We supply robotics kits to schools and clubs, which fit them out with their own boards and sensors.
We need a four-wheel robot car chassis, complete with motors and wheels, that pupils put together themselves.

1. Volume is 1,000 kits a year, at a works cost of 80 dollars or less, packed.
2. It carries 0.5 kg of boards and cells, midway between the axles. The kit itself weighs 600 g at most.
3. It runs on 6 V from the builder's motor driver, which has two channels of 2 A each.
4. Fully loaded, it does at least 0.5 m/s on a level floor and climbs a 10° ramp.
5. It turns round within a 350 mm circle. It stops from full speed within 0.2 m on the level without lifting a wheel.
6. Assembled, it fits a storage tray 260 mm long, 185 mm wide and 120 mm high. Everything under it stays 15 mm clear of the floor.
7. Boards up to 45 mm tall are guarded from above, yet wiring and drives stay in view.
8. It takes a driver board with four M3 holes on a 37 mm square, an Arduino Uno (69 x 53 mm), and a micro servo at the nose (body 22.5 x 12 mm, screws 28 mm apart). On top we want at least 25 free M3 holes, reaching both sides and the tail corners.
9. Drives interchange with the standard hobby gearmotor: 18.8 mm thick, 23 mm high, two M3 holes 17.5 mm apart and 20.5 mm from the axle, wheel seat 5.4 mm round and 3.7 mm across flats. A counting disc can be added to each drive later.
10. We must be able to supply every gear and housing as a spare for ten years.
11. A twelve-year-old assembles it with a cross-head screwdriver and a 5.5 mm spanner, without glue or solder.
12. Use is indoors and dry.
13. The maker is a small plastics shop. It does no metalwork, and its moulding presses take pieces up to 80 mm across.

**Design reasoning**

**What the wheels must do**

I size for the limits: 0.6 kg of car and 0.5 kg of load, 1.1 kg or 10.8 N.

- Level stance: 10.8 / 4 = 2.7 N a wheel on average. A stiff car on an uneven floor can stand on two wheels, and the layout below puts about 60% of the weight on the front one: 6.5 N.
- Ramp, with 3% rolling drag: 10.8 x (sin 10° + 0.03) = 2.2 N. Over four wheels of 34 mm radius that is 0.019 N m each.

**Steering and drive**

1. *Steer by driving the two sides at different speeds.* With this frame and 35° of steering lock, the rear axle's middle would run on a radius of 93 / tan 35° = 133 mm. The outer nose corner would then sweep about 530 mm. Turning on the spot, the nose tip lies 147 mm from the middle of the wheelbase and sweeps 294 mm. It also needs no linkage, which serves the cost.

2. *Drive all four wheels.* Two driven wheels would need 0.037 N m each on the ramp. A small 130-size motor through 48:1 gives 0.02 N m lasting and 0.08 N m at stall. At 1 A stall, two motors just fill one 2 A channel.

3. *Keep the wheelbase short and the track wide: 93 and 142 mm.* On the spot the tyres scrub sideways. At a friction of 0.8, each wheel must pull 0.8 x 2.7 x sin(atan(93/142)) = 1.2 N, or 0.04 N m. That is half the stall torque, so spins are for seconds, not minutes. The 93 mm still leaves 23 mm between the rear motor's end and the front gearbox for leads.

4. *Gear 48:1.* 11,500 / 48 = 240 rpm, or 0.85 m/s on 68 mm tyres. A ratio of 120:1 gives only 0.34 m/s. A ratio of 24:1 halves the lasting torque to 0.01 N m, too little for the ramp.

**The frame: two clear sheets**

5. *Laser-cut the decks from 3 mm clear acrylic.* They are too big for the presses, and 1,000 a year wouldn't pay for a large mould elsewhere. Plywood would hide the wiring. With the whole payload on the upper deck, the bending moment between the posts is 4.9 N x 189 mm / 4 = 232 N mm. The narrowest section is 58 mm wide beside a wire slot (87 mm³), so the stress is 2.7 MPa.

6. *Hang the drives under the lower deck.* On top of it, their shaft and screw ends would narrow the floor to 45 mm in places and leave no clear 69 x 53 mm for the controller. The price is a higher centre of gravity.

7. *Space the decks with four M3 x 60 screws.* Less two sheets and one nut, 60 mm leaves 51.6 mm, and I set the gap at 51. A 50 mm screw would leave 41.6 mm, short of the 45 asked. Nuts clamp both decks, so no turned spacers are needed.

8. *Narrow the decks to 107 mm between the wheels.* That leaves 4.5 mm to the rims. Only the upper deck spreads out again at the sides and tail, where sensors go.

**Holding a drive in brittle sheet**

9. *Clamp each drive between two T-shaped acrylic tabs.* The heads rest on the deck and the stems pass down through it. The gearbox's top edge bears on the deck, so wheel load goes straight into the sheet. One tab shape serves all eight places and comes from offcuts.

10. *Cut a 5 x 16 mm window beside each inner tab.* The upper screw lies 2.75 mm under the deck, while a 5.5 mm nut reaches 3.2 mm to its corners. The window also admits the spanner. Lock nuts resist the motors' shaking; thread lock would crack acrylic.

11. *Centre the lower deck's driver square.* Its nuts then pass 1.8 mm inside the ends of the motor screws.

**A drive we can supply spares for**

12. *Mould our own gearboxes.* A finished hobby gearmotor is far cheaper, but we couldn't promise its gears for ten years. Ours keeps the standard mounting, so either fits. Case and cover are ABS, parted on the motor's axis so that each half forms half of the motor's seat.

13. *Use four acetal stages: 24/8, 36/9, 27/18 and 32/12.* The first turns the drive through a right angle. The other three share one centre distance of 11.25 mm, so two axes carry all their gears. At stall the last mesh carries 0.08 / 0.008 = 10 N. On 2.3 mm of 0.5 module tooth, with a form factor of 0.3, that is 29 MPa, under half of acetal's strength.

14. *Make the last gear and a double-ended shaft in one.* The inner end takes the counting disc. The wheel's load hangs 19.5 mm outside the hub's mouth. In a turn on two wheels, 6.5 N upward and 4.4 N sideways bend the shaft with 6.5 x 19.5 + 4.4 x 34 = 276 N mm. The flatted section (10 mm³) sees 28 MPa.

15. *Hold the motor with a soft TPU band over two hooks.* It comes off by hand.

**Wheels**

16. *Use 68 mm wheels.* The tabs reach 13.75 mm below the axle, so 20.2 mm stays clear. A 55 mm wheel would leave 13.7. The ABS rim pushes on: flats carry the torque, and four crush ribs grip the shaft. The tyre is natural rubber for grip, stretched on without glue.

**Bought parts and leads**

- Motors with knurled shafts, gear pins, screws and nuts are all standard, since the shop does no metalwork.
- Each motor has two 0.2 mm² leads, soldered by us. The tags face inward, away from the tyres, and the free ends come up through wire slots near the driver.

**Making**

- Laser: two decks and eight tabs.
- Injection moulding: gearbox case and cover in ABS, five gear pieces in acetal, band in TPU, rim in ABS.
- Rubber pressing: tyre.

**Assembly**

1. We press the pinion on the motor, stack pin, gears and shaft in the case, grease them, and screw on the cover.
2. We slide in the motor, hook on the band and solder the leads.
3. The pupil drops the tabs through the lower deck and bolts a drive between each pair, driving the screws from the wheel's side.
4. The long screws go through the upper deck, each with two nuts. They stand in the lower deck and take a third nut, lightly tightened.
5. Tyres go on rims, and wheels are pushed on last.

For service, a wheel pulls off, two screws and two lead ends free a drive, and it opens once its band and two more screws are off.

**Check against the brief**

1. Cost: not costed; parts, moulds and packing must be priced before release. Sheet decks, one tab shape, no linkage and bought metal parts serve it; our own gearboxes work against it.
2. Payload: not shown yet. Lengthwise bending is under 3 MPa in either deck, but the slots' 1 mm corners raise it, and the shaft's 28 MPa reverses as the wheel turns. Both must be worked out against lasting strength; the lower deck's twist in a hard turn is to be tested. Mass: about 480 g by estimate, to be weighed.
3. Supply: open. 2 x 1 A a side at stall fills the channel, with no margin for the motors' scatter; their supplier must agree a greatest stall current.
4. Speed: met by calculation, 0.64 m/s even at 0.02 N m. Ramp: met for a short climb, 0.019 N m at the mass limit against 0.08 at stall. The lasting 0.02 is too close to vouch for long ones; the motors' heating there must be measured.
5. Turning: 294 mm, met; carpet is to be tested. Stopping: ramped at 3 m/s² by the builder's program, as our instructions must ask, it takes 0.12 m. I estimate that the rear wheels lift at 0.45 g with all the load on top and 0.7 g with it below; to be tested.
6. Size: met, 232.5 x 168 x 104.9 mm. Floor clearance: met under hard parts, 20.2 mm. The leads hang loose, about 16 mm up as laid, so theirs is to be tested under load, and the builder must keep the slack up, with clips that aren't in the model yet.
7. Guarding and view: met, 51 mm under a clear deck.
8. Fittings: met, with a 37 mm driver square, a 23 x 14 mm servo opening, its holes 28 mm apart, and 32 free M3 holes on top. The controller takes three screws.
9. Interchange: met, 18.8 x 23 mm, holes 17.5 mm apart and 20.5 mm from the axle, seat 5.4 and 3.7 mm. Counting disc: met up to 22 mm across, since the deck lies 11.5 mm above the shaft's axis.
10. Spares: met; moulds and standard parts cover the drive.
11. Assembly: tools met. The wheels' push of 20 to 50 N is an estimate, to be tried with pupils.
12. Indoor use: met; nothing is sealed.
13. Shop limits: met; the largest moulding is the 68 mm tyre.

Weak spots still open: the front axle lies far back, so a heavy pack over the nose tips the car; the instructions must place it between the axles. Acrylic cracks if its nuts are forced; a safe tightening for pupils has yet to be set.

design.py (build123d, millimetres) builds the pieces and their assembly, and ends with product, the parts list, where each made piece names the folder of its shop programs. Its other words: bodies: what moves as one, the first standing still; joins: how the copies of a body hold; joints: a tree, each at 0 in the pose drawn; couples: gears, screws, belts and cables; rolls: how it runs on the floor; cables: drawn only; order: each copy with the way it comes from, and how far; show: about six seconds of the product at work; along: threaded on before the wire is fixed; carries: the load of its use; yearly: how many are made in a year; spec: the ratings, loads, sizes and flows of such a product; drives: what moves each axis; tools: tool points with their payload; tolerances: datums, sizes and fits that matter, by piece. Part 1 of 2:

FILE: design.py
"""Four-wheel acrylic robot car chassis: two clear decks and four geared wheel drives. The nose points to -y; the car's left side is +x."""

import math

from build123d import *


# Decks
SHEET = 3
DECK_GAP = 51
DECK_W, WAIST_W = 165, 107
NOSE_Y, NOSE_R, WING_Y = -115.5, 103.5, -72
TAIL_Y, TAIL_R, TAIL_WING_Y = 117, 26, 95
TIP_R, CORNER_R, SLOT_R = 2, 1.5, 1
HOLE = 3.2  # M3 clearance, ISO 273 fine
NOSE_HOLES, NOSE_HOLE_R, NOSE_HOLE_STEP = 9, 98.5, 12.2
TAIL_HOLES, TAIL_HOLE_Y = 7, 112
SIDE_HOLES, SIDE_HOLE_X, SIDE_HOLE_Y, SIDE_HOLE_PITCH = 4, 48.5, 11, 46
ROW_HOLES, ROW_AT, ROW_PITCH = 4, (-6, 67.5), 10
DRIVER_Y, DRIVER_PITCH = -51.5, 37  # L298N driver module
UPPER_DRIVER_X, LOWER_DRIVER_X = -2.5, 0  # centred on the lower deck, so that its nuts pass between the motor screws
SERVO_Y, SERVO_L, SERVO_W, SERVO_PITCH = -96.5, 23, 14, 28  # SG90 micro servo
SERVO_HOLE = 2.4  # small enough to leave a web beside the opening
WIRE_SLOT_W, END_SLOT_L, MID_SLOT_L = 4, 26.5, 49
END_SLOT_X, END_SLOT_YS = 27, (-82.5, 100)
MID_SLOTS = ((3.5, -21), (0, 41))
BOARD_SLOT_L, BOARD_SLOT_W = 10.5, 3.5
BOARD_SLOTS_ACROSS, BOARD_SLOTS_ALONG = ((-25, -14.5), (-25, 33.5)), ((28.5, -4.5), (28.5, 30.5))
EAR_Y, EAR_W, EAR_WINDOW_L, EAR_WINDOW_W, EAR_HOLE_X = 11.5, 20, 17.5, 12.5, 77
WING_HOLE_AT = (75.5, 99.5)

# Motor tabs
TAB_W, TAB_HEAD_W, TAB_HEAD_H, TAB_FOOT, TAB_SLOT_L = 12.5, 20, 6, 5, 8.5
TAB_PLAY, TAB_HOLE = 0.4, 3.6  # they take up the sheet's thickness; the gearbox is set against the deck before it is clamped
NUT_WINDOW_W, NUT_WINDOW_L = 5, 16  # beside each inner tab, the lower deck makes room for the upper lock nut and a 5.5 spanner

# Wheels
FRONT_AXLE_Y, WHEELBASE = -15, 93
TYRE_D, TYRE_W, TYRE_SHOULDER, TYRE_BULGE_D = 68, 25.4, 3, 57.5
TYRE_WALL, BEAD_T = 1.7, 2.1
TYRE_STRETCH = 0.7  # on the radius: the beads are 3% smaller than their seat
TREAD_BLOCKS, TREAD_GROOVE, TREAD_ROW, TREAD_SLANT = 24, 1.8, 7.5, 28
TREAD_DEPTH, CROSS_DEPTH = 0.9, 0.75
RIM_D, RIM_W, RIM_FLANGE = 53, 26, 1.4
BARREL_D, BARREL_WALL, FLANGE_SLOPE = 47, 1.5, 0.2
LIP_D, LEDGE_D, LEDGE_Z = 45.5, 41, 23.6
SPOKES, SPOKE_TIP_R, SPOKE_TIP_W, SPOKE_VALLEY_R, SPOKE_FILLET = 5, 23, 4.8, 9.5, 3.5
SPOKE_Z, SPOKE_T = 22.2, 2.6
SPOKE_RIB_T, SPOKE_RIB_H = 1.4, 4
STUD_D, STUD_H, STUD_R = 2.4, 0.5, 14.5
CAP_D, CAP_TOP_D, CAP_DISH_D, CAP_DISH = 17, 13.5, 10.5, 0.5
HUB_D, HUB_OUT, COLLAR_D, COLLAR_OUT = 8, 6.5, 10, 2.5
HUB_CORE_D, HUB_PLAY, HUB_CORNER_R = 3.4, 0.1, 0.4  # the bore slips over the shaft, and its flats turn the wheel
HUB_GRIP, CRUSH_ANGLE, CRUSH_TOP, CRUSH_FLANK = 0.1, 33, 0.1, 30  # four crush ribs hold it on; their crests yield, so it goes on and off with 20 to 50 N

# Gearbox, with the TT gearmotor's mounting sizes; x runs along it from the output shaft, z across it from the wheel's side
BOX_T, BOX_R, BOX_EDGE = 18.8, 5, 0.5
BOX_W, BOX_WALL = 23, 1.3  # at the parting, where it bears on the deck
BOX_END_X, BOX_NECK_X = 11.3, -26.3
PARTING_Z = 10.2  # also the motor's axis
DRAFT, BORE_DRAFT, SHUT_OFF = 1, 0.6, 3  # degrees of taper in the moulds
MOUNT_X, MOUNT_PITCH, MOUNT_HOLE, MOUNT_BOSS = -20.5, 17.5, 3.1, 5.1
LUG_X, LUG_END_X, LUG_W, LUG_T, LUG_HOLE = 14.2, 16.8, 5.2, 2.7, 2.8
NECK_L, NECK_D, NECK_T = 11, 22.4, 17.2
HOOK_X, HOOK_L, HOOK_W, HOOK_H = -30, 3, 3, 1.6
NUB_D, NUB_H = 4, 2
PEGS, PEG_D, PEG_H, PEG_BOSS, PEG_PLAY = ((8.4, 8.5), (-24.3, 9.3)), 1.6, 2, 3.4, 0.1
CASE_SCREW_AT, CASE_SCREW_D, CASE_SCREW_L, CASE_SCREW_HEAD = (-23.2, 5.6), 2, 14, (3.8, 1.65)
CASE_PILOT, CASE_CLEAR, CASE_BOSS, CASE_SINK_D, CASE_SINK_H = 1.45, 2.2, 4.6, 4, 1.9
SLEEVE_D, PIN_BOSS_D = 7.5, 4.2
PIN_D, PIN_L, PIN_GRIP, PIN_END_PLAY = 2, 18, 0.03, 0.6  # ISO 2338, which may be 0.5 over length
RUN_PLAY, END_PLAY, COVER_PLAY, LEAD_IN = 0.15, 0.1, 0.2, 0.3
SHAFT_D, SHAFT_FLATS, SHAFT_OUT, SHAFT_FLAT_L = 5.4, 3.7, 9, 8  # TT wheel seat
SEAT_L, SHAFT_CORE_D, SHAFT_COLLAR_D = 7, 2, 7.4  # only the wheel's seat is free of draft

# Gear train, 24/8 x 36/9 x 27/18 x 32/12 = 48; each gear is (teeth, profile shift, addendum)
MODULE, PRESSURE_ANGLE, TOOTH_THINNING, ROOT_R = 0.5, 20, 0.05, 0.1
MOTOR_PINION = (8, 0.3, 0.8)
CROWN_TEETH, CROWN_PINION = 24, (9, 0.35, 0.9)
SECOND_WHEEL, SECOND_PINION = (36, -0.35, 1.05), (18, 0, 1)
THIRD_WHEEL, THIRD_PINION = (27, 0, 1), (12, 0.4, 0.85)
OUTPUT_WHEEL = (32, 0.15, 1)
PIN_X = -MODULE * (CROWN_PINION[0] + SECOND_WHEEL[0]) / 2
CROWN_Z, SECOND_Z, THIRD_Z, OUTPUT_Z = 6, 9, 13.1, 14.9  # undersides
CROWN_D, CROWN_T, CROWN_TOOTH_H = 14.2, 1.5, 0.95
CROWN_TOOTH = ((5.85, 1.05, 0.5), (7, 1.5, 0.35))  # radius, root width and tip width at each end
SECOND_T, THIRD_T, OUTPUT_T = 2.2, 1.5, 2.3
PINION_L, PINION_X, PINION_BORE = 5, -20.8, 1.99  # it sits on the knurl along its whole bore

# Size 130 motor, bought
MOTOR_D, MOTOR_FLATS, CAN_L = 20.1, 15.1, 20
CAN_WALL, END_WALL, MOTOR_PLAY = 0.5, 1, 0.1
MOTOR_BOSS_D, MOTOR_BOSS_H, MOTOR_SHAFT_D, MOTOR_SHAFT_L = 6.1, 1.6, 2, 9.5
KNURL_D, KNURL_ROOT_D, KNURL_L = 2.06, 1.92, 3.6  # sharp crests bite into the pinion's bore, which flows into the grooves
KNURL_RIDGES, KNURL_RIDGE_W = 10, 0.3
END_CAP_L, END_BOSS_D, END_BOSS_H, END_KEY_W, END_KEY_L = 5, 10, 2, 3.5, 1.6
TONGUE_W, TONGUE_L = 0.9, 1.2
TAG_X, TAG_Z, TAG_W, TAG_T, TAG_OUT = 5.6, -22, 2, 0.3, 2.2
BUSH_D, BUSH_L = 5.1, 1.6
ARMATURE_D, ARMATURE_L, ARMATURE_Z, AIR_GAP = 12.6, 9, -9.5, 0.4
POLES, POLE_W, POLE_SHOE, POLE_SLOT, CORE_D, COIL_T = 3, 2, 0.9, 1.8, 4.6, 1.4
COIL_H, MAGNET_L, MAGNET_W, COMMUTATOR_D, COMMUTATOR_L = 2.4, 13, 11, 3.6, 4.5

# Motor band
BAND_T, BAND_W, BAND_RING_D, BAND_BEND_R, BAND_END_X = 0.9, 7.5, 16.5, 2.5, -27.4
BAND_STRETCH, BAND_PLAY = 0.4, 0.2  # it is drawn short by its stretch, once at the ring and once at the hooks

# M3 fasteners
SCREW_D, SCREW_PITCH = 3, 0.5
SPACING_SCREW_L, SPACING_SCREW_HEAD = 60, (6, 2.4)  # DIN 7985
MOTOR_SCREW_L, MOTOR_SCREW_HEAD = 30, (5.6, 2.4)  # ISO 7045
NUT_FLATS, NUT_H = 5.5, 2.4  # ISO 4032
LOCK_NUT_H, LOCK_COLLAR_D = 4, 5.2  # ISO 10511: the motors shake their screws, and thread lock would crack the acrylic

# Motor leads
LEAD_D, LEAD_PITCH, LEAD_END = 1.3, 2.6, 5

# Places that follow from the sizes
AXLE_Z = TYRE_D / 2
LOWER_Z = AXLE_Z + BOX_W / 2
UPPER_Z = LOWER_Z + SHEET + DECK_GAP
NOSE_CENTRE_Y = NOSE_Y + NOSE_R
TAIL_HOLE_PITCH = WAIST_W / (TAIL_HOLES - 1)
AXLE_YS = (FRONT_AXLE_Y, FRONT_AXLE_Y + WHEELBASE)
BOX_X = WAIST_W / 2 - SHEET
TAB_XS = (BOX_X + SHEET / 2, BOX_X - BOX_T - SHEET / 2)
COVER_DEPTH = BOX_T - PARTING_Z
NECK_END_X = BOX_NECK_X - NECK_L
MOTOR_END_X = BOX_NECK_X - CAN_L - END_CAP_L
RIM_Z = SHAFT_FLAT_L - SHAFT_OUT - HUB_OUT
BEAD_Z = RIM_W / 2 - RIM_FLANGE - FLANGE_SLOPE
LEAN, BORE_LEAN = math.tan(math.radians(DRAFT)), math.tan(math.radians(BORE_DRAFT))
UP = (Align.CENTER, Align.CENTER, Align.MIN)
DOWN = (Align.CENTER, Align.CENTER, Align.MAX)


def polar(radius, angle):
    return radius * math.cos(math.radians(angle)), radius * math.sin(math.radians(angle))


def both_sides(*spots):
    """Each spot of the gearbox and its twin across the middle line."""
    return [(x, side * y) for x, y in spots for side in (1, -1)]


def facing_down(z):
    return Plane((0, 0, z), x_dir=(1, 0, 0), z_dir=(0, 0, -1))


def cored_hole(diameter, depth):
    """A core pin's hole that goes down from the origin and narrows to diameter at its end."""
    return Solid.make_cone(diameter / 2, diameter / 2 + BORE_LEAN * depth, depth, Plane.XY.offset(-depth))


def journal_d(z):
    """The output shaft swells from the wheel's seat to its gear by the mould's draft; its bearings follow it."""
    return SHAFT_D + 2 * BORE_LEAN * (z + SHAFT_OUT - SEAT_L)


def nose_hole(k):
    x, y = polar(NOSE_HOLE_R, -90 + NOSE_HOLE_STEP * (k - (NOSE_HOLES - 1) / 2))
    return x, NOSE_CENTRE_Y + y


def deck_plan(winged):
    """The decks share their nose, waist and holes; the upper one adds side ears and rear wings."""
    with BuildSketch() as plan:
        with Locations((0, NOSE_CENTRE_Y)):
            Circle(NOSE_R)
        split(bisect_by=Plane.XZ.offset(-WING_Y))
        fillet(plan.vertices().group_by(Axis.Y)[-1], TIP_R)
        with Locations((0, WING_Y)):
            Rectangle(WAIST_W, TAIL_Y - WING_Y, align=(Align.CENTER, Align.MIN))
        steps = [WING_Y]
        if winged:
            with Locations((0, EAR_Y)):
                RectangleRounded(DECK_W, EAR_W, CORNER_R)
            with BuildSketch(mode=Mode.PRIVATE) as tail:
                with Locations((0, TAIL_Y)):
                    RectangleRounded(DECK_W + 1, 3 * TAIL_R, TAIL_R, align=(Align.CENTER, Align.MAX))
                split(bisect_by=Plane.XZ.offset(-TAIL_WING_Y), keep=Keep.BOTTOM)
                fillet(tail.vertices().group_by(Axis.Y)[0], TIP_R)
            add(tail.sketch)
            steps += [EAR_Y - EAR_W / 2, EAR_Y + EAR_W / 2, TAIL_WING_Y]
        else:
            steps += [TAIL_Y]
        fillet([v for v in plan.vertices() if math.isclose(abs(v.X), WAIST_W / 2) and round(v.Y, 3) in steps], CORNER_R)

        # Notches for the outer motor tabs, slots for the inner ones; the web between them locates the gearmotor
        for side in (1, -1):
            for axle_y in AXLE_YS:
                with Locations((side * TAB_XS[0], axle_y + MOUNT_X), (side * TAB_XS[1], axle_y + MOUNT_X)):
                    Rectangle(SHEET + TAB_PLAY, TAB_W + TAB_PLAY, mode=Mode.SUBTRACT)
                if not winged:
                    with Locations((side * (TAB_XS[1] - (SHEET + NUT_WINDOW_W) / 2), axle_y + MOUNT_X)):
                        RectangleRounded(NUT_WINDOW_W, NUT_WINDOW_L, SLOT_R, mode=Mode.SUBTRACT)

        # Servo opening, wire slots and slots for a controller board
        with Locations((0, SERVO_Y)):
            RectangleRounded(SERVO_L, SERVO_W, SLOT_R / 2, mode=Mode.SUBTRACT)
            with GridLocations(SERVO_PITCH, 0, 2, 1):
                Circle(SERVO_HOLE / 2, mode=Mode.SUBTRACT)
        with Locations([(side * END_SLOT_X, y) for side in (1, -1) for y in END_SLOT_YS]):
            RectangleRounded(END_SLOT_L, WIRE_SLOT_W, SLOT_R, mode=Mode.SUBTRACT)
        with Locations(*MID_SLOTS):
            RectangleRounded(MID_SLOT_L, WIRE_SLOT_W, SLOT_R, mode=Mode.SUBTRACT)
        with Locations(*BOARD_SLOTS_ACROSS):
            RectangleRounded(BOARD_SLOT_L, BOARD_SLOT_W, SLOT_R, mode=Mode.SUBTRACT)
        with Locations(*BOARD_SLOTS_ALONG):
            RectangleRounded(BOARD_SLOT_W, BOARD_SLOT_L, SLOT_R, mode=Mode.SUBTRACT)

        # M3 holes
        with Locations([nose_hole(k) for k in range(NOSE_HOLES)]):
            Circle(HOLE / 2, mode=Mode.SUBTRACT)
        with Locations((0, TAIL_HOLE_Y)), GridLocations(TAIL_HOLE_PITCH, 0, TAIL_HOLES if winged else TAIL_HOLES - 2, 1):
            Circle(HOLE / 2, mode=Mode.SUBTRACT)
        with Locations((0, SIDE_HOLE_Y)), GridLocations(2 * SIDE_HOLE_X, SIDE_HOLE_PITCH, 2, SIDE_HOLES):
            Circle(HOLE / 2, mode=Mode.SUBTRACT)
        with Locations(ROW_AT), GridLocations(0, ROW_PITCH, 1, ROW_HOLES):
            Circle(HOLE / 2, mode=Mode.SUBTRACT)
        with Locations((UPPER_DRIVER_X if winged else LOWER_DRIVER_X, DRIVER_Y)), GridLocations(DRIVER_PITCH, DRIVER_PITCH, 2, 2):
            Circle(HOLE / 2, mode=Mode.SUBTRACT)
        if winged:
            with Locations((0, EAR_Y)), GridLocations(WAIST_W + EAR_WINDOW_L, 0, 2, 1):
                RectangleRounded(EAR_WINDOW_L, EAR_WINDOW_W, SLOT_R / 2, mode=Mode.SUBTRACT)
            with Locations([(side * x, y) for side in (1, -1) for x, y in ((EAR_HOLE_X, EAR_Y), WING_HOLE_AT)]):
                Circle(HOLE / 2, mode=Mode.SUBTRACT)
    return plan.sketch


def make_upper_deck():
    with BuildPart() as deck:
        extrude(deck_plan(winged=True), SHEET)
    return deck.part


def make_lower_deck():
    with BuildPart() as deck:
        extrude(deck_plan(winged=False), SHEET)
    return deck.part


def make_motor_tab():
    """The origin lies midway between its two screws; the head rests on top of the lower deck."""
    shoulder = BOX_W / 2 + SHEET
    with BuildPart() as tab:
        with BuildSketch() as plan:
            with Locations((0, shoulder)):
                Rectangle(TAB_HEAD_W, TAB_HEAD_H, align=(Align.CENTER, Align.MIN))
                Rectangle(TAB_W, shoulder + MOUNT_PITCH / 2 + TAB_FOOT, align=(Align.CENTER, Align.MAX))
            fillet(plan.vertices().group_by(Axis.Y)[0] + plan.vertices().group_by(Axis.Y)[-1], SLOT_R)
            with Locations((0, MOUNT_PITCH / 2)):
                RectangleRounded(HOLE, TAB_SLOT_L, SLOT_R / 2, mode=Mode.SUBTRACT)
            with Locations((0, -MOUNT_PITCH / 2)):
                Circle(TAB_HOLE / 2, mode=Mode.SUBTRACT)
        extrude(amount=SHEET)
    return tab.part


def neck_section(diameter, thickness, depth, from_x, to_x, draft):
    """Half of a flat-sided barrel under the parting plane; its end at to_x leans in by draft."""
    way = math.copysign(1, to_x - from_x)
    with BuildPart(mode=Mode.PRIVATE) as neck:
        with BuildSketch(Plane.YZ.offset(from_x)):
            with Locations((0, depth)):
                Circle(diameter / 2)
                Rectangle(diameter + 1, thickness / 2, align=(Align.CENTER, Align.MAX), mode=Mode.INTERSECT)
        extrude(amount=to_x - from_x + way)
        split(bisect_by=Plane((to_x, 0, depth), z_dir=(-way, 0, math.tan(math.radians(draft)))))
    return neck.part


def gearbox_outside(depth):
    """The filled outside of a gearbox half: its broad face on z = 0, the parting at depth."""
    with BuildPart(mode=Mode.PRIVATE) as outside:
        with BuildSketch(facing_down(depth)) as plan:
            with Locations((BOX_NECK_X, 0)):
                Rectangle(BOX_END_X - BOX_NECK_X, BOX_W, align=(Align.MIN, Align.CENTER))
            fillet(plan.vertices().group_by(Axis.X)[-1], BOX_R)
        extrude(amount=depth, taper=DRAFT)
        fillet(outside.faces().sort_by(Axis.Z)[0].edges().sort_by(Axis.X)[1:], BOX_EDGE)
        add(neck_section(NECK_D, NECK_T, depth, BOX_NECK_X + 1, NECK_END_X, SHUT_OFF))
    return outside.part


def gearbox_half(depth):
    """What case and cover share: gear room, bosses, motor cradle, band hook and mounting holes."""
    screw_x, screw_y = CASE_SCREW_AT
    flat_z = depth - NECK_T / 2
    web_x, web_y = BOX_NECK_X + BOX_WALL / 2, (BOX_W - BOX_WALL) / 2
    with BuildPart(mode=Mode.PRIVATE) as half:
        add(gearbox_outside(depth))
        with BuildSketch(facing_down(depth)) as room:
            with Locations((BOX_NECK_X + BOX_WALL, 0)):
                Rectangle(BOX_END_X - BOX_NECK_X - 2 * BOX_WALL, BOX_W - 2 * BOX_WALL, align=(Align.MIN, Align.CENTER))
            fillet(room.vertices().group_by(Axis.X)[-1], BOX_R - BOX_WALL)
        extrude(amount=depth - BOX_WALL, taper=DRAFT, mode=Mode.SUBTRACT)
        fillet(half.edges().filter_by_position(Axis.Z, BOX_WALL - 0.01, BOX_WALL + 0.01), BOX_EDGE)

        # Bosses for the mounting holes, the case screws and the corner pegs
        for spot, diameter in (((MOUNT_X, MOUNT_PITCH / 2), MOUNT_BOSS), (CASE_SCREW_AT, CASE_BOSS), (PEGS[0], PEG_BOSS)):
            with Locations([(x, y, depth) for x, y in both_sides(spot)]):
                Cone(diameter / 2 + LEAN * (depth - 1), diameter / 2, depth - 1, align=DOWN)
        with BuildSketch(facing_down(depth)):
            for side in (1, -1):
                Polygon((screw_x, side * screw_y), (MOUNT_X, side * MOUNT_PITCH / 2), (MOUNT_X, side * web_y),
                        (web_x, side * web_y), (web_x, side * screw_y), align=None)
        extrude(amount=depth - 1, dir=(0, 0, -1))

        # Cradle for the motor, and the seat that centres its boss
        seat_x = BOX_NECK_X + LEAN * MOTOR_FLATS / 2
        add(neck_section(MOTOR_D + MOTOR_PLAY, MOTOR_FLATS + MOTOR_PLAY, depth, NECK_END_X - 1, seat_x, DRAFT), mode=Mode.SUBTRACT)
        with Locations((BOX_NECK_X, 0, depth)):
            Cylinder((MOTOR_BOSS_D + MOTOR_PLAY) / 2, 2 * MOTOR_BOSS_H + 1, rotation=(0, 90, 0), mode=Mode.SUBTRACT)

        # Hook for the band, with a ramp toward the motor
        with BuildSketch(Plane.XZ):
            Polygon((HOOK_X - HOOK_L, flat_z), (HOOK_X - HOOK_L / 3, flat_z - HOOK_H), (HOOK_X, flat_z - HOOK_H), (HOOK_X, flat_z), align=None)
        extrude(amount=HOOK_W / 2, both=True)

        with Locations([(x, y, depth) for x, y in both_sides((MOUNT_X, MOUNT_PITCH / 2))]):
            add(cored_hole(MOUNT_HOLE, depth), mode=Mode.SUBTRACT)
    return half.part


def make_gearbox_case():
    """The half on the wheel's side, with the long sleeve that carries the wheel's load."""
    sleeve_z, boss_z = SECOND_Z - END_PLAY, CROWN_Z - END_PLAY / 2
    with BuildPart() as case:
        add(gearbox_half(PARTING_Z))
        with BuildSketch(facing_down(PARTING_Z)) as lug:
            with Locations((BOX_END_X - 1, 0)):
                Rectangle(LUG_END_X - BOX_END_X + 1, LUG_W, align=(Align.MIN, Align.CENTER))
            fillet(lug.vertices().group_by(Axis.X)[-1], BOX_EDGE)
            with Locations((LUG_X, 0)):
                Circle(LUG_HOLE / 2, mode=Mode.SUBTRACT)
        extrude(amount=LUG_T)

        # Sleeve bearing and pin socket
        with Locations((0, 0, sleeve_z)):
            Cone(SLEEVE_D / 2 + LEAN * sleeve_z, SLEEVE_D / 2, sleeve_z, align=DOWN)
            add(cored_hole(journal_d(0) + RUN_PLAY, sleeve_z), mode=Mode.SUBTRACT)
        chamfer(case.edges().filter_by_position(Axis.Z, sleeve_z - 0.01, sleeve_z + 0.01).filter_by(GeomType.CIRCLE).sort_by(SortBy.RADIUS)[0], LEAD_IN)
        with Locations((PIN_X, 0, boss_z)):
            Cone(PIN_BOSS_D / 2 + LEAN * boss_z, PIN_BOSS_D / 2, boss_z, align=DOWN)
            CounterSinkHole((PIN_D - PIN_GRIP) / 2, PIN_D / 2 + LEAD_IN, boss_z - BOX_WALL, 60)

        # Pegs that locate the cover, and pilots for its screws
        with Locations([(x, y, PARTING_Z) for x, y in both_sides(*PEGS)]):
            Cylinder(PEG_D / 2, PEG_H, align=UP)
        chamfer(case.edges().group_by(Axis.Z)[-1], LEAD_IN)
        with Locations([(x, y, PARTING_Z) for x, y in both_sides(CASE_SCREW_AT)]):
            add(cored_hole(CASE_PILOT, PARTING_Z), mode=Mode.SUBTRACT)
    return case.part


def make_gearbox_cover():
    """The inner half; its nub holds the free end of the gear pin."""
    socket = BOX_WALL + PIN_L + PIN_END_PLAY - (BOX_T - BOX_WALL)
    with BuildPart() as cover:
        add(gearbox_half(COVER_DEPTH))
        with Locations((PIN_X, 0, 0)):
            Cylinder(NUB_D / 2, NUB_H, align=DOWN)
        fillet(cover.edges().group_by(Axis.Z)[0], BOX_EDGE)

        # Bearing, pin socket and peg holes
        with Locations((0, 0, BOX_WALL)):
            CounterSinkHole((journal_d(0) + RUN_PLAY) / 2, (SHAFT_D + RUN_PLAY) / 2 + LEAD_IN, counter_sink_angle=60)
        with Locations((PIN_X, 0, BOX_WALL)):
            CounterSinkHole((PIN_D + PEG_PLAY) / 2, PIN_D / 2 + LEAD_IN, socket, 60)
        with Locations([(x, y, COVER_DEPTH) for x, y in both_sides(*PEGS)]):
            CounterSinkHole((PEG_D + PEG_PLAY) / 2, PEG_D / 2 + LEAD_IN / 2, PEG_H + 0.5, 60)

        # The screw heads lie below the face that the tab is clamped to
        with Locations([(x, y, BOX_WALL / 2) for x, y in both_sides(CASE_SCREW_AT)]):
            Cylinder(CASE_SINK_D / 2 + 0.5, CASE_SINK_H + BOX_WALL / 2, align=UP)
        with Locations(both_sides(CASE_SCREW_AT)):
            Cylinder(CASE_SINK_D / 2, CASE_SINK_H, align=UP, mode=Mode.SUBTRACT)
        with Locations([(x, y, COVER_DEPTH) for x, y in both_sides(CASE_SCREW_AT)]):
            add(cored_hole(CASE_CLEAR, COVER_DEPTH - CASE_SINK_H), mode=Mode.SUBTRACT)
    return cover.part


def spur(gear, gap_on_x=False):
    """The outline of an involute gear, with a tooth or a gap on +x."""
    teeth, shift, addendum = gear
    pitch_r, pressure = MODULE * teeth / 2, math.radians(PRESSURE_ANGLE)
    base_r, root_r, tip_r = pitch_r * math.cos(pressure), pitch_r + MODULE * (shift - 1.25), pitch_r + MODULE * (shift + addendum)
    thickness = MODULE * (math.pi / 2 + 2 * shift * math.tan(pressure)) - TOOTH_THINNING
    start_r = base_r if base_r > root_r + 1.5 * ROOT_R else root_r - 0.05
    mid_r = (start_r + tip_r) / 2

    def flank(radius, side):
        roll = math.acos(min(base_r / radius, 1))
        half = thickness / (2 * pitch_r) + math.tan(pressure) - pressure - math.tan(roll) + roll
        return polar(radius, side * math.degrees(half))

    with BuildSketch(mode=Mode.PRIVATE) as tooth:
        with BuildLine():
            for side in (-1, 1):
                ThreePointArc(flank(start_r, side), flank(mid_r, side), flank(tip_r, side))
            Line(flank(tip_r, -1), flank(tip_r, 1))
            Polyline(flank(start_r, 1), flank(root_r - MODULE, 1), flank(root_r - MODULE, -1), flank(start_r, -1))
        make_face()
    with BuildSketch(mode=Mode.PRIVATE) as outline:
        Circle(root_r)
        with PolarLocations(0, teeth, gap_on_x * 180 / teeth):
            add(tooth.sketch)
        fillet([v for v in outline.vertices() if math.hypot(v.X, v.Y) < root_r + 0.001], ROOT_R)
    return outline.sketch


def make_motor_pinion():
    """Its closed end ties the thin wall together and stops on the shaft's tip."""
    with BuildPart() as pinion:
        extrude(spur(MOTOR_PINION), PINION_L)
        with Locations(facing_down(0)):
            CounterSinkHole(PINION_BORE / 2, (MOTOR_SHAFT_D + LEAD_IN) / 2, BOX_NECK_X + MOTOR_SHAFT_L - PINION_X, 60)
    return pinion.part


def make_crown_gear():
    """Face teeth for the motor pinion, round a long pinion that also carries the third gear."""
    height = THIRD_Z - END_PLAY / 2 - CROWN_Z
    with BuildPart(mode=Mode.PRIVATE) as tooth:
        for radius, root, tip in CROWN_TOOTH:
            with BuildSketch(Plane.YZ.offset(radius)):
                Polygon((-root / 2, 0), (root / 2, 0), (tip / 2, CROWN_TOOTH_H), (-tip / 2, CROWN_TOOTH_H), align=None)
        loft(ruled=True)
    with BuildPart() as gear:
        Cylinder(CROWN_D / 2, CROWN_T, align=UP)
        extrude(spur(CROWN_PINION, gap_on_x=True), height)
        with Locations((0, 0, CROWN_T)), PolarLocations(0, CROWN_TEETH, 180 / CROWN_TEETH):
            add(tooth.part)
        with Locations(facing_down(0)):
            CounterSinkHole((PIN_D + RUN_PLAY) / 2, PIN_D / 2 + LEAD_IN, counter_sink_angle=60)
    return gear.part


def make_second_gear():
    """It idles on the output shaft."""
    height = OUTPUT_Z - 2 * END_PLAY - SECOND_Z
    with BuildPart() as gear:
        extrude(spur(SECOND_WHEEL), SECOND_T)
        extrude(spur(SECOND_PINION), height)
        with Locations((0, 0, height)):
            add(cored_hole(journal_d(SECOND_Z) + RUN_PLAY, height), mode=Mode.SUBTRACT)
        chamfer(gear.faces().sort_by(Axis.Z)[-1].inner_wires()[0].edges(), LEAD_IN)
    return gear.part


def make_third_gear():
    with BuildPart() as gear:
        extrude(spur(THIRD_WHEEL, gap_on_x=True), THIRD_T)
        extrude(spur(THIRD_PINION, gap_on_x=True), BOX_T - BOX_WALL - COVER_PLAY - THIRD_Z)
        with Locations(facing_down(0)):
            CounterSinkHole((PIN_D + RUN_PLAY) / 2, PIN_D / 2 + LEAD_IN, counter_sink_angle=60)
    return gear.part


def two_flats(diameter, flats, corner_r=0):
    with BuildSketch(mode=Mode.PRIVATE) as section:
        Circle(diameter / 2)
        Rectangle(flats, diameter + 1, mode=Mode.INTERSECT)
        if corner_r:
            fillet(section.vertices(), corner_r)
    return section.sketch


def make_output_shaft():
    """The last gear and the double-ended shaft in one; its origin lies where the axis leaves the case."""
    low, high = -SHAFT_OUT, BOX_T + SHAFT_OUT
    collar_low, collar_high = OUTPUT_Z - END_PLAY, BOX_T - BOX_WALL - COVER_PLAY
    root_d, core_r = journal_d(low + SHAFT_FLAT_L), SHAFT_CORE_D / 2
    with BuildPart() as shaft:
        with BuildSketch(Plane.XY.offset(low)):
            add(two_flats(SHAFT_D, SHAFT_FLATS))
        extrude(amount=SEAT_L)
        for root, tip in ((low + SHAFT_FLAT_L, low + SEAT_L), (high - SHAFT_FLAT_L, high)):
            for z in (root, tip):
                swell = root_d - SHAFT_D - 2 * BORE_LEAN * abs(z - root)
                with BuildSketch(Plane.XY.offset(z)):
                    add(two_flats(SHAFT_D + swell, SHAFT_FLATS + swell))
            loft(ruled=True)
        chamfer(shaft.edges().group_by(Axis.Z)[0] + shaft.edges().group_by(Axis.Z)[-1], LEAD_IN)

        # Journals and thrust collar
        with BuildSketch(Plane.XZ):
            Polygon((0, low + SHAFT_FLAT_L), (root_d / 2, low + SHAFT_FLAT_L), (journal_d(collar_low) / 2, collar_low),
                    (SHAFT_COLLAR_D / 2, collar_low), (SHAFT_COLLAR_D / 2, collar_high),
                    (root_d / 2 + BORE_LEAN * (high - SHAFT_FLAT_L - collar_high), collar_high),
                    (root_d / 2, high - SHAFT_FLAT_L), (0, high - SHAFT_FLAT_L), align=None)
        revolve(axis=Axis.Z)
        with BuildSketch(Plane.XY.offset(OUTPUT_Z)):
            add(spur(OUTPUT_WHEEL))
        extrude(amount=OUTPUT_T)

        # Two core pins meet in the middle
        with BuildSketch(Plane.XZ):
            Polygon((0, low), (core_r, low), (core_r - BORE_LEAN * (high - low) / 2, BOX_T / 2), (core_r, high), (0, high), align=None)
        revolve(axis=Axis.Z, mode=Mode.SUBTRACT)
    return shaft.part


def make_motor_band():
    """A soft stirrup: its ring lies on the motor's end cap, its two windows catch the hooks. The origin lies in the ring's inner face."""
    length = BAND_END_X - MOTOR_END_X - BAND_STRETCH
    with BuildPart() as band:
        with BuildSketch(Plane.XZ) as side:
            with Locations((0, -BAND_T)):
                Rectangle(NECK_T + 2 * BAND_T, length + BAND_T, align=(Align.CENTER, Align.MIN))
            fillet(side.vertices().group_by(Axis.Y)[0], BAND_BEND_R + BAND_T)
            RectangleRounded(NECK_T, 2 * length, BAND_BEND_R, align=(Align.CENTER, Align.MIN), mode=Mode.SUBTRACT)
        extrude(amount=BAND_RING_D, both=True)
        with BuildSketch(Plane.XY.offset(-BAND_T)):
            Circle(BAND_RING_D / 2)
            Rectangle(2 * NECK_T, BAND_W)
            Circle(END_BOSS_D / 2 + BAND_PLAY, mode=Mode.SUBTRACT)
        extrude(amount=length + BAND_T, mode=Mode.INTERSECT)
        with Locations((0, 0, length - BAND_END_X + HOOK_X - BAND_STRETCH)):
            Box(2 * NECK_T, HOOK_W + 2 * BAND_PLAY, HOOK_L + BAND_PLAY, align=DOWN, mode=Mode.SUBTRACT)
    return band.part


def crush_ribs(lead_in):
    """Two ribs in the hub for each of the shaft's round lands, free of draft and ramped toward the mouth."""
    crest_r, root_w = (SHAFT_D - HUB_GRIP) / 2, CRUSH_TOP + 2 * LEAD_IN * math.tan(math.radians(CRUSH_FLANK))
    with BuildPart(mode=Mode.PRIVATE) as ribs:
        with BuildSketch(Plane.XY.offset(lead_in / 2 - HUB_OUT)):
            for angle in (CRUSH_ANGLE, -CRUSH_ANGLE):
                with PolarLocations(crest_r, 2, 90 + angle):
                    Polygon((0, CRUSH_TOP / 2), (0, -CRUSH_TOP / 2), (LEAD_IN, -root_w / 2), (LEAD_IN, root_w / 2), align=None)
        extrude(amount=SEAT_L + lead_in / 2)
        with Locations((0, 0, lead_in / 2 - HUB_OUT)):
            Cone(crest_r + LEAD_IN / 2, crest_r - LEAD_IN / 2, 2 * lead_in, align=UP, mode=Mode.SUBTRACT)
    return ribs.part


def make_rim():
    """The inner edge lies on z = 0; the spokes face +z."""
    rim_r, barrel_r, bore_r = RIM_D / 2, BARREL_D / 2, BARREL_D / 2 - BARREL_WALL
    seat = RIM_FLANGE + FLANGE_SLOPE
    face_z = SPOKE_Z + SPOKE_T
    with BuildPart() as rim:
        # Barrel with its two flanges
        with BuildSketch(Plane.XZ) as section:
            Polygon((bore_r, 0), (rim_r, 0), (rim_r, RIM_FLANGE), (barrel_r, seat), (barrel_r, RIM_W - seat),
                    (rim_r, RIM_W - RIM_FLANGE), (rim_r, RIM_W), (LIP_D / 2, RIM_W), (LIP_D / 2 - 0.5, LEDGE_Z),
                    (LEDGE_D / 2, LEDGE_Z), (LEDGE_D / 2, SPOKE_Z), (bore_r - LEAN * SPOKE_Z, SPOKE_Z), align=None)
            fillet(section.vertices().group_by(Axis.Y)[-1], 0.9)
        revolve(axis=Axis.Z)

        # Star of five spokes, each with a mock wheel stud and a rib behind it
        with BuildSketch(Plane.XY.offset(SPOKE_Z)) as star:
            tip_angle = math.degrees(math.asin(SPOKE_TIP_W / 2 / SPOKE_TIP_R))
            corners = ((SPOKE_TIP_R, -tip_angle), (SPOKE_TIP_R, tip_angle), (SPOKE_VALLEY_R, 180 / SPOKES))
            Polygon(*[polar(r, a + k * 360 / SPOKES) for k in range(SPOKES) for r, a in corners], align=None)
            fillet([v for v in star.vertices() if math.hypot(v.X, v.Y) < STUD_R], SPOKE_FILLET)
        extrude(amount=SPOKE_T)
        with Locations((0, 0, face_z)), PolarLocations(STUD_R, SPOKES):
            Cone(STUD_D / 2, STUD_D / 3, STUD_H, align=UP)
        with BuildSketch(facing_down(SPOKE_Z)):
            with PolarLocations((barrel_r + HUB_CORE_D) / 2 - 0.5, SPOKES):
                Rectangle(barrel_r - HUB_CORE_D - 0.5, SPOKE_RIB_T)
        extrude(amount=SPOKE_RIB_H, taper=DRAFT)

        # Hub with its collar and dished cap
        with BuildSketch(Plane.XZ):
            Polygon((0, -HUB_OUT), (HUB_D / 2, -HUB_OUT), (HUB_D / 2 + LEAN * (HUB_OUT - COLLAR_OUT), -COLLAR_OUT),
                    (COLLAR_D / 2, -COLLAR_OUT), (COLLAR_D / 2 + BORE_LEAN * (SPOKE_Z + COLLAR_OUT), SPOKE_Z),
                    (CAP_D / 2, SPOKE_Z), (CAP_D / 2, face_z), (CAP_TOP_D / 2, RIM_W), (CAP_DISH_D / 2, RIM_W),
                    (CAP_DISH_D / 2 - CAP_DISH, RIM_W - CAP_DISH), (CAP_DISH_D / 6, RIM_W), (0, RIM_W), align=None)
        revolve(axis=Axis.Z)

        # Bore for the TT shaft's two flats, with a lead-in and crush ribs; beyond it the hub is cored
        lead_in = SHAFT_FLAT_L - SEAT_L
        for depth, play in ((0, HUB_PLAY + 2 * LEAD_IN), (lead_in, HUB_PLAY + 2 * BORE_LEAN * SEAT_L), (SHAFT_FLAT_L, HUB_PLAY)):
            with BuildSketch(Plane.XY.offset(depth - HUB_OUT)):
                add(two_flats(SHAFT_D + play, SHAFT_FLATS + play, HUB_CORNER_R))
        loft(ruled=True, mode=Mode.SUBTRACT)
        add(crush_ribs(lead_in))
        Cone(HUB_CORE_D / 2, HUB_CORE_D / 2 - BORE_LEAN * face_z, face_z - CAP_DISH, align=UP, mode=Mode.SUBTRACT)
    return rim.part


def tyre_section(radius, half_width, bead_half_width, shoulder, *bulge):
    """A round-shouldered section that narrows to its beads, past the points of its bulge; its crown is an arc about the wheel's centre."""
    edge_r = math.sqrt(radius**2 - half_width**2)
    bead_r, flange_r = BARREL_D / 2 - TYRE_STRETCH, RIM_D / 2
    side = [*bulge, (flange_r, bead_half_width + FLANGE_SLOPE), (bead_r, bead_half_width)]
    with BuildSketch(mode=Mode.PRIVATE) as section:
        with BuildLine():
            crown = ThreePointArc((edge_r, -half_width), (radius, 0), (edge_r, half_width))
            Polyline(crown @ 1, *side, *[(r, -z) for r, z in reversed(side)], crown @ 0)
        make_face()
        fillet(section.vertices().group_by(Axis.X)[-1], shoulder)
    return section.sketch


def make_tyre():
    """A hollow carcass with four rows of blocks; the origin lies in its middle."""
    radius, half = TYRE_D / 2, TYRE_W / 2
    row_drop = radius - math.sqrt(radius**2 - TREAD_ROW**2)
    slant = TREAD_ROW * math.tan(math.radians(TREAD_SLANT))

    # The cross grooves of one side: slanted beside the middle groove, square over the shoulder
    with BuildPart(mode=Mode.PRIVATE) as grooves:
        run = Vector(-row_drop, slant, TREAD_ROW - 0.2)
        with BuildSketch(Plane.XY.offset(0.1)), Locations((radius - CROSS_DEPTH, -slant)):
            Rectangle(3, TREAD_GROOVE, align=(Align.MIN, Align.CENTER))
        extrude(amount=run.length, dir=run.normalized())
        floor = radius - row_drop - CROSS_DEPTH
        with BuildSketch(Plane.XZ):
            Polygon((floor, TREAD_ROW + 0.1), (radius + 1, TREAD_ROW + 0.1), (radius + 1, half + 1), (floor - 4, half + 1), (floor - 0.8, half - 2.2), align=None)
        extrude(amount=TREAD_GROOVE / 2, both=True)

    with BuildPart() as tyre:
        with BuildSketch(Plane.XZ):
            add(tyre_section(radius, half, BEAD_Z, TYRE_SHOULDER, (TYRE_BULGE_D / 2, half)))
            add(tyre_section(radius - TREAD_DEPTH - TYRE_WALL, half - TYRE_WALL, BEAD_Z - BEAD_T, TYRE_SHOULDER - 1), mode=Mode.SUBTRACT)
            with Locations((radius - TREAD_DEPTH, 0), *[(radius - TREAD_DEPTH - row_drop, side * TREAD_ROW) for side in (1, -1)]):
                Rectangle(3, TREAD_GROOVE, align=(Align.MIN, Align.CENTER), mode=Mode.SUBTRACT)
        revolve(axis=Axis.Z)
        for cutter, start in ((grooves.part, 0.3), (grooves.part.mirror(Plane.XY), 0.8)):
            with PolarLocations(0, TREAD_BLOCKS, start * 360 / TREAD_BLOCKS):
                add(cutter, mode=Mode.SUBTRACT)
    return tyre.part


def motor_section(inset=0):
    with BuildSketch(mode=Mode.PRIVATE) as section:
        Circle(MOTOR_D / 2 - inset)
        Rectangle(MOTOR_D + 1, MOTOR_FLATS - 2 * inset, mode=Mode.INTERSECT)
    return section.sketch


def can_tongues():
    """Two tongues beside each key of the end cap are staked into its rim."""
    with BuildSketch(Plane.XY.offset(-CAN_L), mode=Mode.PRIVATE) as tongues:
        with GridLocations(0, END_KEY_W + TONGUE_W, 1, 2):
            Rectangle(MOTOR_D, TONGUE_W)
        Circle(MOTOR_D / 2, mode=Mode.INTERSECT)
        Circle(MOTOR_D / 2 - CAN_WALL, mode=Mode.SUBTRACT)
    return tongues.sketch


def make_motor_can():
    """The can, end cap and rotor share one origin: the can's front face, with the shaft along +z and the flats facing y."""
    with BuildPart() as can:
        extrude(motor_section(), -CAN_L)
        fillet(can.faces().sort_by(Axis.Z)[-1].edges(), 0.9)
        Cylinder(MOTOR_BOSS_D / 2, MOTOR_BOSS_H, align=UP)
        with BuildSketch(Plane.XY.offset(-CAN_WALL)):
            add(motor_section(CAN_WALL))
        extrude(amount=-CAN_L, mode=Mode.SUBTRACT)
        Hole(BUSH_D / 2)
        with Locations((0, 0, -CAN_L)):
            Box(MOTOR_D + 1, END_KEY_W, END_KEY_L, align=UP, mode=Mode.SUBTRACT)
        extrude(can_tongues(), -TONGUE_L)
    return can.part


def make_motor_end_cap():
    end_z = -CAN_L - END_CAP_L
    with BuildPart() as cap:
        with BuildSketch(Plane.XY.offset(end_z)):
            add(motor_section())
        extrude(amount=END_CAP_L + END_KEY_L)
        fillet(cap.faces().sort_by(Axis.Z)[0].edges(), 1.2)
        with Locations((0, 0, -CAN_L)), GridLocations(0, MOTOR_FLATS + END_KEY_W, 1, 2):
            Box(MOTOR_D + 1, MOTOR_FLATS, END_KEY_L, align=UP, mode=Mode.SUBTRACT)
        extrude(can_tongues(), -TONGUE_L, mode=Mode.SUBTRACT)
        with Locations((0, 0, end_z)):
            Cylinder(END_BOSS_D / 2, END_BOSS_H, align=DOWN)
        fillet(cap.edges().group_by(Axis.Z)[0], 0.6)

        # Brush room, bush seat and the slits of the two tags
        with BuildSketch(Plane.XY.offset(end_z + END_WALL)):
            add(motor_section(1.2))
        extrude(amount=END_CAP_L + END_KEY_L, mode=Mode.SUBTRACT)
        with Locations((0, 0, end_z + END_WALL)):
            CounterBoreHole(MOTOR_SHAFT_D / 2 + 0.2, BUSH_D / 2, BUSH_L)
        for turn in (0, 180):
            add(make_motor_brush().moved(brush_place(turn)), mode=Mode.SUBTRACT)
    return cap.part


def brush_place(turn):
    return Location((0, 0, TAG_Z), (0, turn, 0))


def make_motor_brush():
    """A leaf that lies on the commutator and leaves the end cap as a solder tag."""
    tag_end, leaf_x = MOTOR_FLATS / 2 + TAG_OUT, COMMUTATOR_D / 2
    with BuildPart(mode=Mode.PRIVATE) as brush:
        with BuildSketch():
            Polygon((leaf_x, -2), (leaf_x + TAG_T, -2), (leaf_x + TAG_T, 2), (TAG_X + TAG_T / 2, 4.5), (TAG_X + TAG_T / 2, tag_end),
                    (TAG_X - TAG_T / 2, tag_end), (TAG_X - TAG_T / 2, 4.7), (leaf_x, 2.2), align=None)
        extrude(amount=TAG_W / 2, both=True)
    return brush.part


def make_motor_bush():
    with BuildPart() as bush:
        Cylinder(BUSH_D / 2, BUSH_L, align=UP)
        Hole(MOTOR_SHAFT_D / 2 + 0.02)
    return bush.part


def make_motor_magnet():
    with BuildPart() as magnet:
        with BuildSketch():
            Circle(MOTOR_D / 2 - CAN_WALL)
            Circle(ARMATURE_D / 2 + AIR_GAP, mode=Mode.SUBTRACT)
            Rectangle(MOTOR_D, MAGNET_W, align=(Align.MIN, Align.CENTER), mode=Mode.INTERSECT)
        extrude(amount=MAGNET_L / 2, both=True)
    return magnet.part


def make_motor_rotor():
    """Shaft, three-pole armature and commutator."""
    tail = CAN_L + END_CAP_L + END_BOSS_H - 0.3
    with BuildPart() as rotor:
        with Locations((0, 0, -tail)):
            Cylinder(MOTOR_SHAFT_D / 2, tail + MOTOR_SHAFT_L, align=UP)
        chamfer(rotor.edges().filter_by(GeomType.CIRCLE), 0.2)
        with Locations((0, 0, MOTOR_SHAFT_L - LEAD_IN)):
            Cylinder(MOTOR_SHAFT_D, KNURL_L, align=DOWN, mode=Mode.SUBTRACT)
        with BuildSketch(Plane.XY.offset(MOTOR_SHAFT_L - LEAD_IN)):
            Circle(KNURL_ROOT_D / 2)
            with PolarLocations((KNURL_D - KNURL_RIDGE_W) / 2, KNURL_RIDGES):
                RegularPolygon(KNURL_RIDGE_W / 2, 4)
        extrude(amount=-KNURL_L)
        with BuildSketch(Plane.XY.offset(ARMATURE_Z)):
            Circle(ARMATURE_D / 2)
            Circle(ARMATURE_D / 2 - POLE_SHOE, mode=Mode.SUBTRACT)
            with PolarLocations(ARMATURE_D / 2, POLES, 180 / POLES):
                Rectangle(3 * POLE_SHOE, POLE_SLOT, mode=Mode.SUBTRACT)
            with PolarLocations(0, POLES):
                Rectangle((ARMATURE_D - POLE_SHOE) / 2, POLE_W, align=(Align.MIN, Align.CENTER))
            Circle(CORE_D / 2)
        extrude(amount=ARMATURE_L / 2, both=True)
        with Locations((0, 0, -CAN_L - END_CAP_L + END_WALL + END_PLAY)):
            Cylinder(COMMUTATOR_D / 2, COMMUTATOR_L, align=UP)
        with Locations((0, 0, -END_PLAY)):
            Cylinder(COMMUTATOR_D / 2, -ARMATURE_Z, align=DOWN)  # thrust sleeve
    return rotor.part


def make_motor_coil():
    """The winding round one pole, which points along +x."""
    with BuildPart() as coil:
        with BuildSketch(Plane.YZ.offset(CORE_D / 2)):
            RectangleRounded(POLE_W + 2 * COIL_T, ARMATURE_L + 2 * COIL_T, COIL_T)
            Rectangle(POLE_W, ARMATURE_L, mode=Mode.SUBTRACT)
        extrude(amount=COIL_H)
    return coil.part


def pan_screw(diameter, length, head):
    """A cross-recessed pan head screw; the origin lies under its head."""
    head_d, head_h = head
    with BuildPart() as screw:
        Cylinder(head_d / 2, head_h, align=UP)
        fillet(screw.edges().group_by(Axis.Z)[-1], 0.55 * head_h)
        Cylinder(diameter / 2, length, align=DOWN)
        chamfer(screw.edges().group_by(Axis.Z)[0], 0.12 * diameter)
        with BuildSketch(Plane.XZ, Plane.YZ):
            Polygon((-0.28 * head_d, head_h), (-0.08 * head_d, 0.3 * head_h), (0.08 * head_d, 0.3 * head_h), (0.28 * head_d, head_h), align=None)
        extrude(amount=0.06 * head_d, both=True, mode=Mode.SUBTRACT)
    return screw.part


def make_spacing_screw():
    return pan_screw(SCREW_D, SPACING_SCREW_L, SPACING_SCREW_HEAD)


def make_motor_screw():
    return pan_screw(SCREW_D, MOTOR_SCREW_L, MOTOR_SCREW_HEAD)


def make_case_screw():
    return pan_screw(CASE_SCREW_D, CASE_SCREW_L, CASE_SCREW_HEAD)


def make_nut():
    with BuildPart() as nut:
        Cylinder(NUT_FLATS / math.sqrt(3) + 0.05, NUT_H, align=UP)
        chamfer(nut.edges().filter_by(GeomType.CIRCLE), 0.45)
        with BuildSketch():
            RegularPolygon(NUT_FLATS / 2, 6, major_radius=False)
        extrude(amount=NUT_H, mode=Mode.INTERSECT)
        Hole(SCREW_D / 2)
    return nut.part


def make_lock_nut():
    with BuildPart() as nut:
        add(make_nut())
        with Locations((0, 0, NUT_H)):
            Cylinder(LOCK_COLLAR_D / 2, LOCK_NUT_H - NUT_H, align=UP)
        fillet(nut.edges().group_by(Axis.Z)[-1], 0.5)
        Hole(SCREW_D / 2)
    return nut.part


def make_gear_pin():
    with BuildPart() as pin:
        Cylinder(PIN_D / 2, PIN_L, align=UP)
        chamfer(pin.edges().filter_by(GeomType.CIRCLE), 0.2)
    return pin.part

# The four drives are alike: each lies under the lower deck with its case toward the wheel and its motor toward the nose.
CORNERS = {"front left": (1, AXLE_YS[0]), "front right": (-1, AXLE_YS[0]), "rear left": (1, AXLE_YS[1]), "rear right": (-1, AXLE_YS[1])}
DRIVES = [Plane((side * BOX_X, y, AXLE_Z), x_dir=(0, 1, 0), z_dir=(-side, 0, 0)).location for side, y in CORNERS.values()]
MOTORS = [drive * Plane((BOX_NECK_X, 0, PARTING_Z), x_dir=(0, 1, 0), z_dir=(1, 0, 0)).location for drive in DRIVES]
WHEELS = [drive * Location((0, 0, RIM_Z), (180, 0, 0)) for drive in DRIVES]
MOUNTS = [drive * Pos(spot) for drive in DRIVES for spot in both_sides((MOUNT_X, MOUNT_PITCH / 2))]
TABS = [Plane((side * x - SHEET / 2, y + MOUNT_X, AXLE_Z), x_dir=(0, 1, 0), z_dir=(1, 0, 0)).location for side, y in CORNERS.values() for x in TAB_XS]
AMBER_TAB = TABS.pop(5)
POSTS = [nose_hole(0), nose_hole(NOSE_HOLES - 1), (-2 * TAIL_HOLE_PITCH, TAIL_HOLE_Y), (2 * TAIL_HOLE_PITCH, TAIL_HOLE_Y)]

if __name__ == "__main__":
    tab, case, cover, band, rim, tyre = make_motor_tab(), make_gearbox_case(), make_gearbox_cover(), make_motor_band(), make_rim(), make_tyre()
    pinion, crown, second, third, output = make_motor_pinion(), make_crown_gear(), make_second_gear(), make_third_gear(), make_output_shaft()
    can, end_cap, brush, bush = make_motor_can(), make_motor_end_cap(), make_motor_brush(), make_motor_bush()
    magnet, rotor, coil = make_motor_magnet(), make_motor_rotor(), make_motor_coil()
    spacing_screw, motor_screw, case_screw = make_spacing_screw(), make_motor_screw(), make_case_screw()
    nut, lock_nut, pin = make_nut(), make_lock_nut(), make_gear_pin()
    assembly = Compound(children=[
        Location((0, 0, LOWER_Z)) * make_lower_deck(),  # Lower deck-1
        Location((0, 0, UPPER_Z)) * make_upper_deck(),  # Upper deck-1
        *[Location((x, y, UPPER_Z + SHEET)) * spacing_screw for x, y in POSTS],  # Spacing screw
        *[Location((x, y, z)) * nut for z in (UPPER_Z - NUT_H, LOWER_Z + SHEET, LOWER_Z - NUT_H) for x, y in POSTS],  # Nut
        *[place * tab for place in TABS],  # Motor tab
        AMBER_TAB * tab,  # Amber motor tab-1
        *[mount * Location((0, 0, -SHEET), (180, 0, 0)) * motor_screw for mount in MOUNTS],  # Motor screw
        *[mount * Pos(0, 0, BOX_T + SHEET) * lock_nut for mount in MOUNTS],  # Lock nut
        *[drive * case for drive in DRIVES],  # Gearbox case
        *[drive * Location((0, 0, BOX_T), (180, 0, 0)) * cover for drive in DRIVES],  # Gearbox cover
        *[drive * Pos(x, y, BOX_T - CASE_SINK_H) * case_screw for drive in DRIVES for x, y in both_sides(CASE_SCREW_AT)],  # Case screw
        *[drive * Pos(PIN_X, 0, BOX_WALL) * pin for drive in DRIVES],  # Gear pin
        *[drive * Pos(PIN_X, 0, CROWN_Z) * crown for drive in DRIVES],  # Crown gear
        *[drive * Pos(0, 0, SECOND_Z) * second for drive in DRIVES],  # Second gear
        *[drive * Pos(PIN_X, 0, THIRD_Z) * third for drive in DRIVES],  # Third gear
        *[drive * output for drive in DRIVES],  # Output shaft
        *[motor * Pos(0, 0, PINION_X - BOX_NECK_X) * pinion for motor in MOTORS],  # Motor pinion
        *[motor * can for motor in MOTORS],  # Motor can
        *[motor * end_cap for motor in MOTORS],  # Motor end cap
        *[motor * brush_place(turn) * brush for motor in MOTORS for turn in (0, 180)],  # Motor brush
        *[motor * Pos(0, 0, z) * bush for motor in MOTORS for z in (0, END_WALL - CAN_L - END_CAP_L - BUSH_L)],  # Motor bush
        *[motor * Location((0, 0, ARMATURE_Z), (0, 0, turn)) * magnet for motor in MOTORS for turn in (0, 180)],  # Motor magnet
        *[motor * rotor for motor in MOTORS],  # Motor rotor
        *[motor * Location((0, 0, ARMATURE_Z), (0, 0, k * 360 / POLES)) * coil for motor in MOTORS for k in range(POLES)],  # Motor coil
        *[motor * Location((0, 0, BAND_STRETCH - CAN_L - END_CAP_L), (0, 0, 90)) * band for motor in MOTORS],  # Motor band
        *[wheel * rim for wheel in WHEELS],  # Rim
        *[wheel * Pos(0, 0, RIM_W / 2) * tyre for wheel in WHEELS],  # Tyre
    ])

MOTOR_RPM = 11500
MOTOR = f"small brushed DC motor 130, 6 V, {MOTOR_RPM} rpm, 1 A at stall, with knurled shaft"
YELLOW = "#f5cd0f plastic"
RATIO = CROWN_TEETH / MOTOR_PINION[0] * SECOND_WHEEL[0] / CROWN_PINION[0] * THIRD_WHEEL[0] / SECOND_PINION[0] * OUTPUT_WHEEL[0] / THIRD_PINION[0]
RATED_TORQUE, STALL_TORQUE = 0.02, 0.08
PAYLOAD_KG = 0.5
PINION_BAND, SEAT_BAND = 0.035, 0.04
MOTOR_PARTS = {"Motor can": 1, "Motor end cap": 1, "Motor brush": 2, "Motor bush": 2, "Motor magnet": 2, "Motor rotor": 1, "Motor coil": POLES}

# Each pair of leads: its two colours, its slack way under the lower deck, and the place in a wire slot beside the driver
# where its ends are threaded up, out of the tyres' reach
LEADS = {
    "front left": (("#d8323c", "#1f9a78"), ((21, -55, 37), (12, -47, 37), (-2, -48, 32), (-13, -57, 26), (-9, -70, 24), (6, -77, 27)), (18, END_SLOT_YS[0])),
    "front right": (("#e2b21e", "#f0f0ea"), ((-17, -52, 37), (-7, -35, 35), (3, -6, 33), (5, 10, 33), (-8, 11, 33), (-12, -6, 33)), (-14, MID_SLOTS[0][1])),
    "rear left": (("#2140c0", "#181818"), ((20, 34, 32), (10, 41, 28), (1, 34, 25), (6, 21, 24), (13, 7, 25), (14, -9, 29)), (13, MID_SLOTS[0][1])),
    "rear right": (("#f0f0ea", "#e2b21e"), ((-20, 28, 32), (-13, 17, 26), (-16, 0, 23), (-19, -26, 21), (-27, -54, 20), (-38, -72, 22)), (-37, END_SLOT_YS[0])),
}


def copies(name, drive, each=1):
    """The names of a piece's copies in drive 1 to 4."""
    return [f"{name}-{(drive - 1) * each + k + 1}" for k in range(each)]


def lead(motor, side, tag, colour, way, slot):
    """A lead from one solder tag along its way and up through the deck; the second of a pair lies under the first, and beside it in the slot."""
    start, apart = (motor * Pos(side * (1 - 2 * tag) * -TAG_X, MOTOR_FLATS / 2 + TAG_OUT, TAG_Z)).position, tag * LEAD_PITCH
    slack = [start, *[Vector(x, y, z - apart) for x, y, z in way]]
    points = slack + [Vector(slot[0] + apart, slot[1], z) for z in (LOWER_Z - LEAD_END, LOWER_Z + SHEET + LEAD_END)]
    ways = [Vector(-side, 0, 0), *[(points[k + 1] - points[k - 1]).normalized() for k in range(1, len(slack))], *2 * [Vector(0, 0, 1)]]
    return {"d": LEAD_D, "finish": f"{colour} plastic", "through": [["frame", tuple(p), tuple(w)] for p, w in zip(points, ways)]}


bodies, joints, couples, joins, drives, cables, gearmotors, mounting, wheeling = {"frame": []}, [], [], [], [], [], [], [], []
